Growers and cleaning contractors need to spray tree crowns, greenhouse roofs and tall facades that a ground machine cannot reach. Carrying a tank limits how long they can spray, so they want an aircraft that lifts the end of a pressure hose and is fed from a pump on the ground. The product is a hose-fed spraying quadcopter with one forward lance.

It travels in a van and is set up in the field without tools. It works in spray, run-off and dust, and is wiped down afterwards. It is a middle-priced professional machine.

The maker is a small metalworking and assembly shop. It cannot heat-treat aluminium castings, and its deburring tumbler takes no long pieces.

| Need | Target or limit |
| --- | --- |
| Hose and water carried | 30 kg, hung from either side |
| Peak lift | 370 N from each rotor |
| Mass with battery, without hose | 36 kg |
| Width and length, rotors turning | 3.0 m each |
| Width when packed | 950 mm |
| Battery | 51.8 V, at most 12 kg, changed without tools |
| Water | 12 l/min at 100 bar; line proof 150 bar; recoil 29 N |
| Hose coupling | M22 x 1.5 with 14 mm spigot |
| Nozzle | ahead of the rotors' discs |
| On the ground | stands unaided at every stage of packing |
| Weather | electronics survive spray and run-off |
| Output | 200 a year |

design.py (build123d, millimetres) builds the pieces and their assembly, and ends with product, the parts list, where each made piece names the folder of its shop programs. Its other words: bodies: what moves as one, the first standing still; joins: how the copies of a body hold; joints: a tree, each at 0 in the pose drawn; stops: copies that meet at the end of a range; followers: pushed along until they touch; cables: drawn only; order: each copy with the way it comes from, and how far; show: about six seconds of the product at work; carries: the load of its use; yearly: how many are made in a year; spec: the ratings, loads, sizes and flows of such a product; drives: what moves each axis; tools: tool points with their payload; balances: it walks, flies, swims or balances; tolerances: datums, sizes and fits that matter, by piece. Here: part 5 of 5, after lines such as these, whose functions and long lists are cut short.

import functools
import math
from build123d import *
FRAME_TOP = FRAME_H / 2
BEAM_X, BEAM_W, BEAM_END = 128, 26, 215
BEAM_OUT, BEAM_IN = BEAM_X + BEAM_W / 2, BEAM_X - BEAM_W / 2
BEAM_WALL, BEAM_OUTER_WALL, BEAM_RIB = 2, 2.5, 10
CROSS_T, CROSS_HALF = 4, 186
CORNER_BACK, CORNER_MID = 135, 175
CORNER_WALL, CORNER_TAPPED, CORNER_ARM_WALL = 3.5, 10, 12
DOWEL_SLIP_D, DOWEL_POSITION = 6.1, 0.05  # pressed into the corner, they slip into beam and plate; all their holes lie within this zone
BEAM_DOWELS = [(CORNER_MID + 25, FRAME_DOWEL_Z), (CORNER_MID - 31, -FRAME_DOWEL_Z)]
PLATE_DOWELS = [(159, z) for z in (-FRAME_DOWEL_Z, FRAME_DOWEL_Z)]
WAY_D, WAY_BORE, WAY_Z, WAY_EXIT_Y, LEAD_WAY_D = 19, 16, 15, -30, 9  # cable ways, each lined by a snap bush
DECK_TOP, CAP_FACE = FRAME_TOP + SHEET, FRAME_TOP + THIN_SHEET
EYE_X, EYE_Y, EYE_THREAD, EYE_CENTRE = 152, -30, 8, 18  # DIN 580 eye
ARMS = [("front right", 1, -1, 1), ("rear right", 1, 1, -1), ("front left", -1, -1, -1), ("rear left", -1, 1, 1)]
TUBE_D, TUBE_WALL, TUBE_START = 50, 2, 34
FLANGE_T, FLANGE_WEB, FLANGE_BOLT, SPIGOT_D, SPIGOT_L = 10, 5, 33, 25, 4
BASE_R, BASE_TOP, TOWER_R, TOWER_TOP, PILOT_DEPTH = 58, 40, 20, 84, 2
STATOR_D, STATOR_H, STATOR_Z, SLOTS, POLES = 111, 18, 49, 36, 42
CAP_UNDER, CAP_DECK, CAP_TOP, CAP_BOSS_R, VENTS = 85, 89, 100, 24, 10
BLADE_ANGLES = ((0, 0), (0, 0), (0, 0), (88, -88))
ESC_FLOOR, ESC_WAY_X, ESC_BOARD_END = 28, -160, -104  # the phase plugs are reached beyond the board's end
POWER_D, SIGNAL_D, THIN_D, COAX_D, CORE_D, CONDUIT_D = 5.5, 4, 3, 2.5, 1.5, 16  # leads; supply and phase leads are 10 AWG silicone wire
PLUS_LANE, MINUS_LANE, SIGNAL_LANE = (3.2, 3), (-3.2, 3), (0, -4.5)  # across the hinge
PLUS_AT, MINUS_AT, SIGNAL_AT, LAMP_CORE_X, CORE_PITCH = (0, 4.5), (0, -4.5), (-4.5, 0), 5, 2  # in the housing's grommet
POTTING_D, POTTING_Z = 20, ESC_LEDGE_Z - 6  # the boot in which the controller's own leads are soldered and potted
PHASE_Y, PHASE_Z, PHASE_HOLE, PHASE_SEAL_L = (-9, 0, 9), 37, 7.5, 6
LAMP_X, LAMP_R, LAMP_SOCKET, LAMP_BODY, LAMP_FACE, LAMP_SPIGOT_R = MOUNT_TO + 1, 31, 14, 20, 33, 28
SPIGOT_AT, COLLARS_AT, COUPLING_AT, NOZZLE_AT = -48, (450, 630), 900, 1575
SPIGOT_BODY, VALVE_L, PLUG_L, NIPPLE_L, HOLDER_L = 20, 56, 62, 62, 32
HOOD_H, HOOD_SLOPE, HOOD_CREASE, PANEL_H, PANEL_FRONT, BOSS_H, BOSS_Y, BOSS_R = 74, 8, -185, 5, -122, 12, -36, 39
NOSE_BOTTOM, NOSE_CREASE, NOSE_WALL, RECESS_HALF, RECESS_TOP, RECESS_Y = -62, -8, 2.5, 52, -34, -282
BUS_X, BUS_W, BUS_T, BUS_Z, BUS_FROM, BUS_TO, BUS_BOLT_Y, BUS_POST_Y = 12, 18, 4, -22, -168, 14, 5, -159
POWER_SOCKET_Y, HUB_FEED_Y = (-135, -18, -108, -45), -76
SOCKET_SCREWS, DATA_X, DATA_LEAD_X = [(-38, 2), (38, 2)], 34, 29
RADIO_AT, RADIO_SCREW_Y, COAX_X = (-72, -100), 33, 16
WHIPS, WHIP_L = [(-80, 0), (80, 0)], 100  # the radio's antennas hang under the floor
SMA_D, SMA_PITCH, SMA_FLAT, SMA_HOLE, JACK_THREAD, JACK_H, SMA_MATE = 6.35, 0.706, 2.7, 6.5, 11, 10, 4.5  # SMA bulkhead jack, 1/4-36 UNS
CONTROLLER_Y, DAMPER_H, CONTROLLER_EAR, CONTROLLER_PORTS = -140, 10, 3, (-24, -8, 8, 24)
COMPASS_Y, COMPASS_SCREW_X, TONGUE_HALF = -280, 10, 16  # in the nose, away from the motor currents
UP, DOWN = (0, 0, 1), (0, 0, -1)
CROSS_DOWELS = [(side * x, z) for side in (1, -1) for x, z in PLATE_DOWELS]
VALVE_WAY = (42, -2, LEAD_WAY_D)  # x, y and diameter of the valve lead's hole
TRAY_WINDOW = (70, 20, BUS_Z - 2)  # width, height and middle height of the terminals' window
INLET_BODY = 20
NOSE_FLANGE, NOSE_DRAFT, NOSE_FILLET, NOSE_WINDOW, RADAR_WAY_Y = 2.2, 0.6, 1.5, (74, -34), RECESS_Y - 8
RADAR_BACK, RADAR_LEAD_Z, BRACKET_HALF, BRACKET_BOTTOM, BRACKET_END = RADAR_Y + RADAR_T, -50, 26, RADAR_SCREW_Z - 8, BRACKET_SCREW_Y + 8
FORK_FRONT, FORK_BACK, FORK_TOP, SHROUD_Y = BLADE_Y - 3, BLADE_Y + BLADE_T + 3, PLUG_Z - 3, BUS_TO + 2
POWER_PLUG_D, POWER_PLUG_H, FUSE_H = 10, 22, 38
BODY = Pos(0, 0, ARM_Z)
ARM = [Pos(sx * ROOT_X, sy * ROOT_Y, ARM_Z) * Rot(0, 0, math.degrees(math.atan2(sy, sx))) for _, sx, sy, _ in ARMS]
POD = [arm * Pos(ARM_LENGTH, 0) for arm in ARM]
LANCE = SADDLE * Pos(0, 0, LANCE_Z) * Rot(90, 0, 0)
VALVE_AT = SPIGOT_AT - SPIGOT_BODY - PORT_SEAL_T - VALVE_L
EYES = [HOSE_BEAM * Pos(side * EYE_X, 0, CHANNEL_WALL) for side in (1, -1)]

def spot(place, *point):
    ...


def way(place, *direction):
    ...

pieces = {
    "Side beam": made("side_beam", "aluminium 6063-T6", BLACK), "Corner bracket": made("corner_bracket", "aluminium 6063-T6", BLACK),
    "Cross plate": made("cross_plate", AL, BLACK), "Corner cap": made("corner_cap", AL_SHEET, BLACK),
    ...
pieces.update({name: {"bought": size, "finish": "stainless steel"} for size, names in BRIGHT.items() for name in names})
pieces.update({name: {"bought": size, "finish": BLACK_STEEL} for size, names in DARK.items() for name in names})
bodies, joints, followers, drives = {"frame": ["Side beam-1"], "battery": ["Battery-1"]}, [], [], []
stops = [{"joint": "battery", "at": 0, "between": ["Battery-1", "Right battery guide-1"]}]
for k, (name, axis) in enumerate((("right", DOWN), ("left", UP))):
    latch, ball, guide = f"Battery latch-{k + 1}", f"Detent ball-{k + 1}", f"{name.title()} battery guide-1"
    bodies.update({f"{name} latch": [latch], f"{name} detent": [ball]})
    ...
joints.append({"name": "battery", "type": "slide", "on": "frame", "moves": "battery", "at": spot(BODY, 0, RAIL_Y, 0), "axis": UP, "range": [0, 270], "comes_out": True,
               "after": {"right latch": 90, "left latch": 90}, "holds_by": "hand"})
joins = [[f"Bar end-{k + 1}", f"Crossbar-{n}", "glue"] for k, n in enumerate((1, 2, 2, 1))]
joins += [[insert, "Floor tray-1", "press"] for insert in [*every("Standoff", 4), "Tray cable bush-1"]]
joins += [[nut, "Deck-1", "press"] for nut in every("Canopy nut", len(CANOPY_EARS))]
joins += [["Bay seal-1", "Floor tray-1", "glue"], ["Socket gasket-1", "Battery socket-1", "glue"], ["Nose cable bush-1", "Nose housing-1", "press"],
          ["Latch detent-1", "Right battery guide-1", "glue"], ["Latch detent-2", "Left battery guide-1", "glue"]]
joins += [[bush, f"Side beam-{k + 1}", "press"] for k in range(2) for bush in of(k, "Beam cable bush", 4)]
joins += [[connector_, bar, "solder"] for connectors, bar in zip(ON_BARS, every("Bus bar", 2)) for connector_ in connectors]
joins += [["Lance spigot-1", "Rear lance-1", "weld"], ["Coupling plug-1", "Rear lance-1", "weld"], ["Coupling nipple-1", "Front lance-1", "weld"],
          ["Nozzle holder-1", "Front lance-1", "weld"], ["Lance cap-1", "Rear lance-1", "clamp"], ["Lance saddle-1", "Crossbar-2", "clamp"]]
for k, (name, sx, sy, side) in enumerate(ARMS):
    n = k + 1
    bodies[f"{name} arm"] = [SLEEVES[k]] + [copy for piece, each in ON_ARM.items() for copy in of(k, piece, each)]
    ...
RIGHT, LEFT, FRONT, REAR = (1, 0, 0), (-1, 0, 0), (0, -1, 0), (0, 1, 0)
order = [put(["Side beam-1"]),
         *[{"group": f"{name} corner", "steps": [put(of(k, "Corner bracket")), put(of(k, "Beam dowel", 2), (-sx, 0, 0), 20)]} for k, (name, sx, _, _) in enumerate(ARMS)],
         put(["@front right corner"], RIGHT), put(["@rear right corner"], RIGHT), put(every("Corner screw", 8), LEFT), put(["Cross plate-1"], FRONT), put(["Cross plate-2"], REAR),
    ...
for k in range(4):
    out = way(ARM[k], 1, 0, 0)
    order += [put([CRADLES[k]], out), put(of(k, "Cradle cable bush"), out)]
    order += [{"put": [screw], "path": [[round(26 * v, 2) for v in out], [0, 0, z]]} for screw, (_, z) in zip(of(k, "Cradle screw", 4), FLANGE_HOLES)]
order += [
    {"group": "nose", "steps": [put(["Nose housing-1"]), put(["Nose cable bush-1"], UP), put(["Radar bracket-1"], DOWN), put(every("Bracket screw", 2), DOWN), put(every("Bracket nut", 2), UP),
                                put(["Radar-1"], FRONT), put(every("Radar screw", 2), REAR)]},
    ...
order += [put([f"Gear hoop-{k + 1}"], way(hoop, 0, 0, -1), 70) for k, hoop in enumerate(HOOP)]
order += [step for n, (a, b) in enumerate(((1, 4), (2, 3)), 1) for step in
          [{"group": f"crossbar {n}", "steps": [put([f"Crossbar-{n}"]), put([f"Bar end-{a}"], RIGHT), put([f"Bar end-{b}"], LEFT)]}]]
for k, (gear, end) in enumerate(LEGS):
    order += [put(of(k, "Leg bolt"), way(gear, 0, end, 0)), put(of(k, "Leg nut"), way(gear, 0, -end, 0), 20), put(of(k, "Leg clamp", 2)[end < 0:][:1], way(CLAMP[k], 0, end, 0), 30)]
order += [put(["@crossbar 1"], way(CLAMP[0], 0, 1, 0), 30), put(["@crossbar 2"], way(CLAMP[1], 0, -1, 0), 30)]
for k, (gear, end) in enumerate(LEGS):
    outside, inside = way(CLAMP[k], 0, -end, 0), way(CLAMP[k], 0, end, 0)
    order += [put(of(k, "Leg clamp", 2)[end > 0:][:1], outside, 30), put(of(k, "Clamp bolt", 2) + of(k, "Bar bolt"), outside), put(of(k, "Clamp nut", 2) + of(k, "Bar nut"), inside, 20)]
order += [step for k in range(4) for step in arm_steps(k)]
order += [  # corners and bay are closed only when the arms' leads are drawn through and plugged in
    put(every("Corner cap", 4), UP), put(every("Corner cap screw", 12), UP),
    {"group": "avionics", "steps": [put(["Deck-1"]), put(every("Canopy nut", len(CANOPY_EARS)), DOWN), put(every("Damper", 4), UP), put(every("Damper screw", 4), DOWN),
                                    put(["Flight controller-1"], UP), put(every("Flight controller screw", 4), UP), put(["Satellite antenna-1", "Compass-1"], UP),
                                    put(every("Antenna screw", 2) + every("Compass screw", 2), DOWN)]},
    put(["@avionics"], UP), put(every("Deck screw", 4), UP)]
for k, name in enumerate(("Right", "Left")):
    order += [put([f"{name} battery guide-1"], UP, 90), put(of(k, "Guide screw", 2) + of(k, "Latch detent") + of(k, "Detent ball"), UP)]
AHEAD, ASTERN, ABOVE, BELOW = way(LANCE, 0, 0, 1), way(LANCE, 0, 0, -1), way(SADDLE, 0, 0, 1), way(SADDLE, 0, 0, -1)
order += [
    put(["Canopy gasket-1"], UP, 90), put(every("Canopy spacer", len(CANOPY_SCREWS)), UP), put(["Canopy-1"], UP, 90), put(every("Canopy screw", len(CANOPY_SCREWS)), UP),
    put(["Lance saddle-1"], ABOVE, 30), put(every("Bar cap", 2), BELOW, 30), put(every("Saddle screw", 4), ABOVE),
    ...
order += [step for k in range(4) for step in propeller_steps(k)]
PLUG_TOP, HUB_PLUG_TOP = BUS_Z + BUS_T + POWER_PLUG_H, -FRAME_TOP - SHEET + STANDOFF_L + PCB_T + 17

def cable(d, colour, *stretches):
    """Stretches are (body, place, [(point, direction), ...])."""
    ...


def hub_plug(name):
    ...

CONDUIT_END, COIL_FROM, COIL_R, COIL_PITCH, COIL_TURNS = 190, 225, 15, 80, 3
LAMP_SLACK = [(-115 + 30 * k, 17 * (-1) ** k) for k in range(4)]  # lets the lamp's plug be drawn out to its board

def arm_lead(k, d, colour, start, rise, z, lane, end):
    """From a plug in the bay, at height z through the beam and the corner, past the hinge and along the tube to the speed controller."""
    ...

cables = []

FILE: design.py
for k, (name, *_) in enumerate(ARMS):
    arm = f"{name} arm"
    cables += [arm_lead(k, POWER_D, "red", (BUS_X, POWER_SOCKET_Y[k], PLUG_TOP), PLUG_TOP + 20, WAY_Z + 3.2, PLUS_LANE, PLUS_AT),
               arm_lead(k, POWER_D, "black", (-BUS_X, POWER_SOCKET_Y[k], PLUG_TOP), PLUG_TOP + 26, WAY_Z - 3.2, MINUS_LANE, MINUS_AT),
               arm_lead(k, SIGNAL_D, "grey", hub_plug(name), 12 if "left" in name else 0, -WAY_Z, SIGNAL_LANE, SIGNAL_AT)]
    # A slit corrugated conduit sheathes the three leads across the hinge. It slides in the sleeve's liner, and is stiff enough to push them back into the tube.
    cables.append(cable(CONDUIT_D, "black", ("frame", ARM[k], [((FLANGE_WEB + 1, 0, 0), RIGHT)]), (arm, ARM[k], [((x, 0, 0), RIGHT) for x in (TUBE_START + 20, CONDUIT_END)])))
    cables += [cable(POWER_D, "black", (arm, POD[k], [((ESC_BOARD_END, y, PHASE_Z), RIGHT), ((-BASE_R, y, PHASE_Z), RIGHT), ((-44, y, STATOR_Z - 4), (1, 0, 1.4))])) for y in PHASE_Y]
    cables += [cable(CORE_D, colour, (arm, POD[k], [*[((ESC_WAY_X + LAMP_CORE_X, y, z), DOWN) for z in (POTTING_Z, 16)], ((ESC_WAY_X + LAMP_CORE_X + 16, y, 0), RIGHT),
                                                   *[((x, y, z), RIGHT) for x, z in LAMP_SLACK],
                                                   *[((LAMP_X + x, 0, -y), RIGHT) for x in (0, LAMP_FACE)]])) for y, colour in ((-CORE_PITCH / 2, "red"), (CORE_PITCH / 2, "black"))]
CONTROLLER_PORT_Z = DECK_TOP + DAMPER_H + 10
RADIO_PORT, MAST_PORT, PULSE_PORT, SUPPLY_PORT = [(x, CONTROLLER_Y + 33, CONTROLLER_PORT_Z) for x in CONTROLLER_PORTS]
VALVE_PLUG = spot(LANCE, -28, 24, VALVE_AT + VALVE_L / 2)
FEED_X, FEED_Y, _ = hub_plug("feed")
COAX = [(RADIO_AT[0] + side * COAX_X, RADIO_AT[1] + 48, 8 - FRAME_TOP) for side in (-1, 1)]
FERRULES = [(x, y, JACK_H - FRAME_TOP) for x, y in WHIPS]
BAY_LEADS = [
    (THIN_D, "red", [((BUS_X, HUB_FEED_Y, BUS_Z + BUS_T + FUSE_H), UP), ((26, HUB_FEED_Y - 10, 35), (1, -0.7, 0)), ((FEED_X, FEED_Y + 2, 14), DOWN), ((FEED_X, FEED_Y + 2, HUB_PLUG_TOP), DOWN)]),
    (THIN_D, "black", [((-BUS_X, HUB_FEED_Y, PLUG_TOP), UP), ((12, HUB_FEED_Y - 15, 20), (1, -0.5, 0)), ((FEED_X, FEED_Y - 2, -4), DOWN), ((FEED_X, FEED_Y - 2, HUB_PLUG_TOP), DOWN)]),
    (SIGNAL_D, "grey", [(hub_plug("controller"), UP), ((82, -90, 42), (-0.3, 0.1, 1)), ((58, -86, CONTROLLER_PORT_Z), LEFT), ((42, -87, CONTROLLER_PORT_Z), LEFT), (SUPPLY_PORT, FRONT)]),
    (SIGNAL_D, "grey", [(hub_plug("pulses"), UP), ((82, -98, 42), (-0.3, 0.3, 1)), ((56, -78, CONTROLLER_PORT_Z), LEFT), ((30, -80, CONTROLLER_PORT_Z), LEFT), (PULSE_PORT, FRONT)]),
    (THIN_D, "grey", [(MAST_PORT, REAR), ((-4, BOSS_Y - 34, DECK_TOP + 32), (0, 1, 0.6)), ((0, BOSS_Y - 18, DECK_TOP + 50), UP)]),
    (THIN_D, "grey", [((0, CONTROLLER_Y - 33, CONTROLLER_PORT_Z), FRONT), ((0, COMPASS_Y + 10, DECK_TOP + 5), FRONT)]),
    (SIGNAL_D, "grey", [(RADIO_PORT, REAR), ((-48, -80, CONTROLLER_PORT_Z), (-1, 0.6, 0)), ((-72, -60, 40), (0, 0.3, -1)), ((-72, -42, -18), DOWN),
                      ((RADIO_AT[0], RADIO_AT[1] + 43, 8 - FRAME_TOP), FRONT)]),
    (COAX_D, "black", [(COAX[0], REAR), ((-82, -14, -18), REAR), (FERRULES[0], DOWN)]),
    (COAX_D, "black", [(COAX[1], REAR), ((-44, -14, -10), (0.6, 1, 0.6)), ((-20, 0, -2), RIGHT), ((56, 6, -2), RIGHT), (FERRULES[1], DOWN)]),
    (THIN_D, "grey", [(hub_plug("battery"), UP), ((60, -34, -2), (-0.6, 1, 0)), ((DATA_LEAD_X + 3, -6, -18), (-0.3, 1, -0.5)), ((DATA_LEAD_X, SHROUD_Y, TRAY_WINDOW[2]), REAR)]),
    (THIN_D, "grey", [(hub_plug("radar"), UP), ((42, -148, 0), FRONT), ((8, -205, 0), (-0.2, -1, 0)), ((0, RADAR_WAY_Y + 24, 0), FRONT),
                      ((0, RADAR_WAY_Y, RECESS_TOP + 6), DOWN), ((0, RADAR_WAY_Y, RECESS_TOP - 2), DOWN), ((0, RADAR_BACK, RADAR_LEAD_Z), (0, -1, -1.5))])]
cables += [cable(d, colour, ("frame", BODY, points)) for d, colour, points in BAY_LEADS]
cables.append(cable(THIN_D, "black", ("frame", BODY, [(hub_plug("valve"), UP), ((42, -42, 2), REAR), ((*VALVE_WAY[:2], -32), DOWN), ((*VALVE_WAY[:2], -54), DOWN),
                                                     ((0, 30, -215), (0, 0.4, -1)), ((-10, 250, -306), (-0.1, 1, -0.2))]), ("frame", Pos(), [(VALVE_PLUG, BELOW)])))


def dowelled(seat, holes):
    """The drawing of a frame piece: it is gauged from a face on which it seats and from its first and last dowel hole."""
    return {"datums": [seat, holes[0], holes[-1]], "features": [{"at": at, "size": "H7", "position": DOWEL_POSITION} for at in holes]}


tolerances = {
    "Side beam": dowelled([BEAM_W / 2, 0, 0], [[(BEAM_W - BEAM_OUTER_WALL) / 2, end * y, end * z] for end in (1, -1) for y, z in BEAM_DOWELS]),
    "Cross plate": dowelled([BEAM_IN, 0, 0], [[x, z, CROSS_T / 2] for x, z in CROSS_DOWELS]),
    "Corner bracket": dowelled([BEAM_OUT, CORNER_MID, 0], [[x, BEAM_END - CORNER_TAPPED / 2, z] for x, z in PLATE_DOWELS] + [[BEAM_OUT + CORNER_TAPPED / 2, y, z] for y, z in BEAM_DOWELS]),
}
SPREAD = {"rear left blade 1": -BLADE_ANGLES[3][0], "rear left blade 2": -BLADE_ANGLES[3][1]}
product = {
    "name": "Spraying quadcopter with lance",
    "yearly": 200,
    "pieces": pieces, "bodies": bodies, "joins": joins, "joints": joints, "stops": stops, "followers": followers, "drives": drives, "cables": cables, "order": order,
    "tolerances": tolerances,
    "balances": True,
    "tools": [{"on": "Hose eye-1", "at": spot(EYES[0], 0, 0, EYE_CENTRE), "payload_kg": 30}],  # either eye takes all of it
    "carries": [{"on": ["Hose eye-1"], "newtons": 300}],
    "show": [{"move": SPREAD, "seconds": 1}, {"light": True, "seconds": 0.5},
             {"move": {f"{name} rotor": -side * 2160 for name, _, _, side in ARMS}, "seconds": 4.5, "steady": True}],
    "spec": {"grams": 36000,
             "volts": 51.8, "mates": [["Hose inlet-1", "M22x1.5"]],
             "loads": [{"on": f"Propeller hub-{k + 1}", "newtons": 370, "way": way(POD[k], 0, 0, 1), "at": spot(POD[k], 0, 0, CAP_TOP)} for k in (0, 1)]
                      + [{"on": "Nozzle-1", "newtons": 29, "way": ASTERN}, {"in": "Rear lance-1", "bar": 150}, {"in": "Front lance-1", "bar": 150}],
             "flows": [{"of": "water", "bar": 100, "in": spot(LANCE, 0, 0, VALVE_AT - INLET_BODY - 12), "out": spot(LANCE, 0, 0, NOZZLE_AT + HOLDER_L + 4), "bore": 5}]},
}
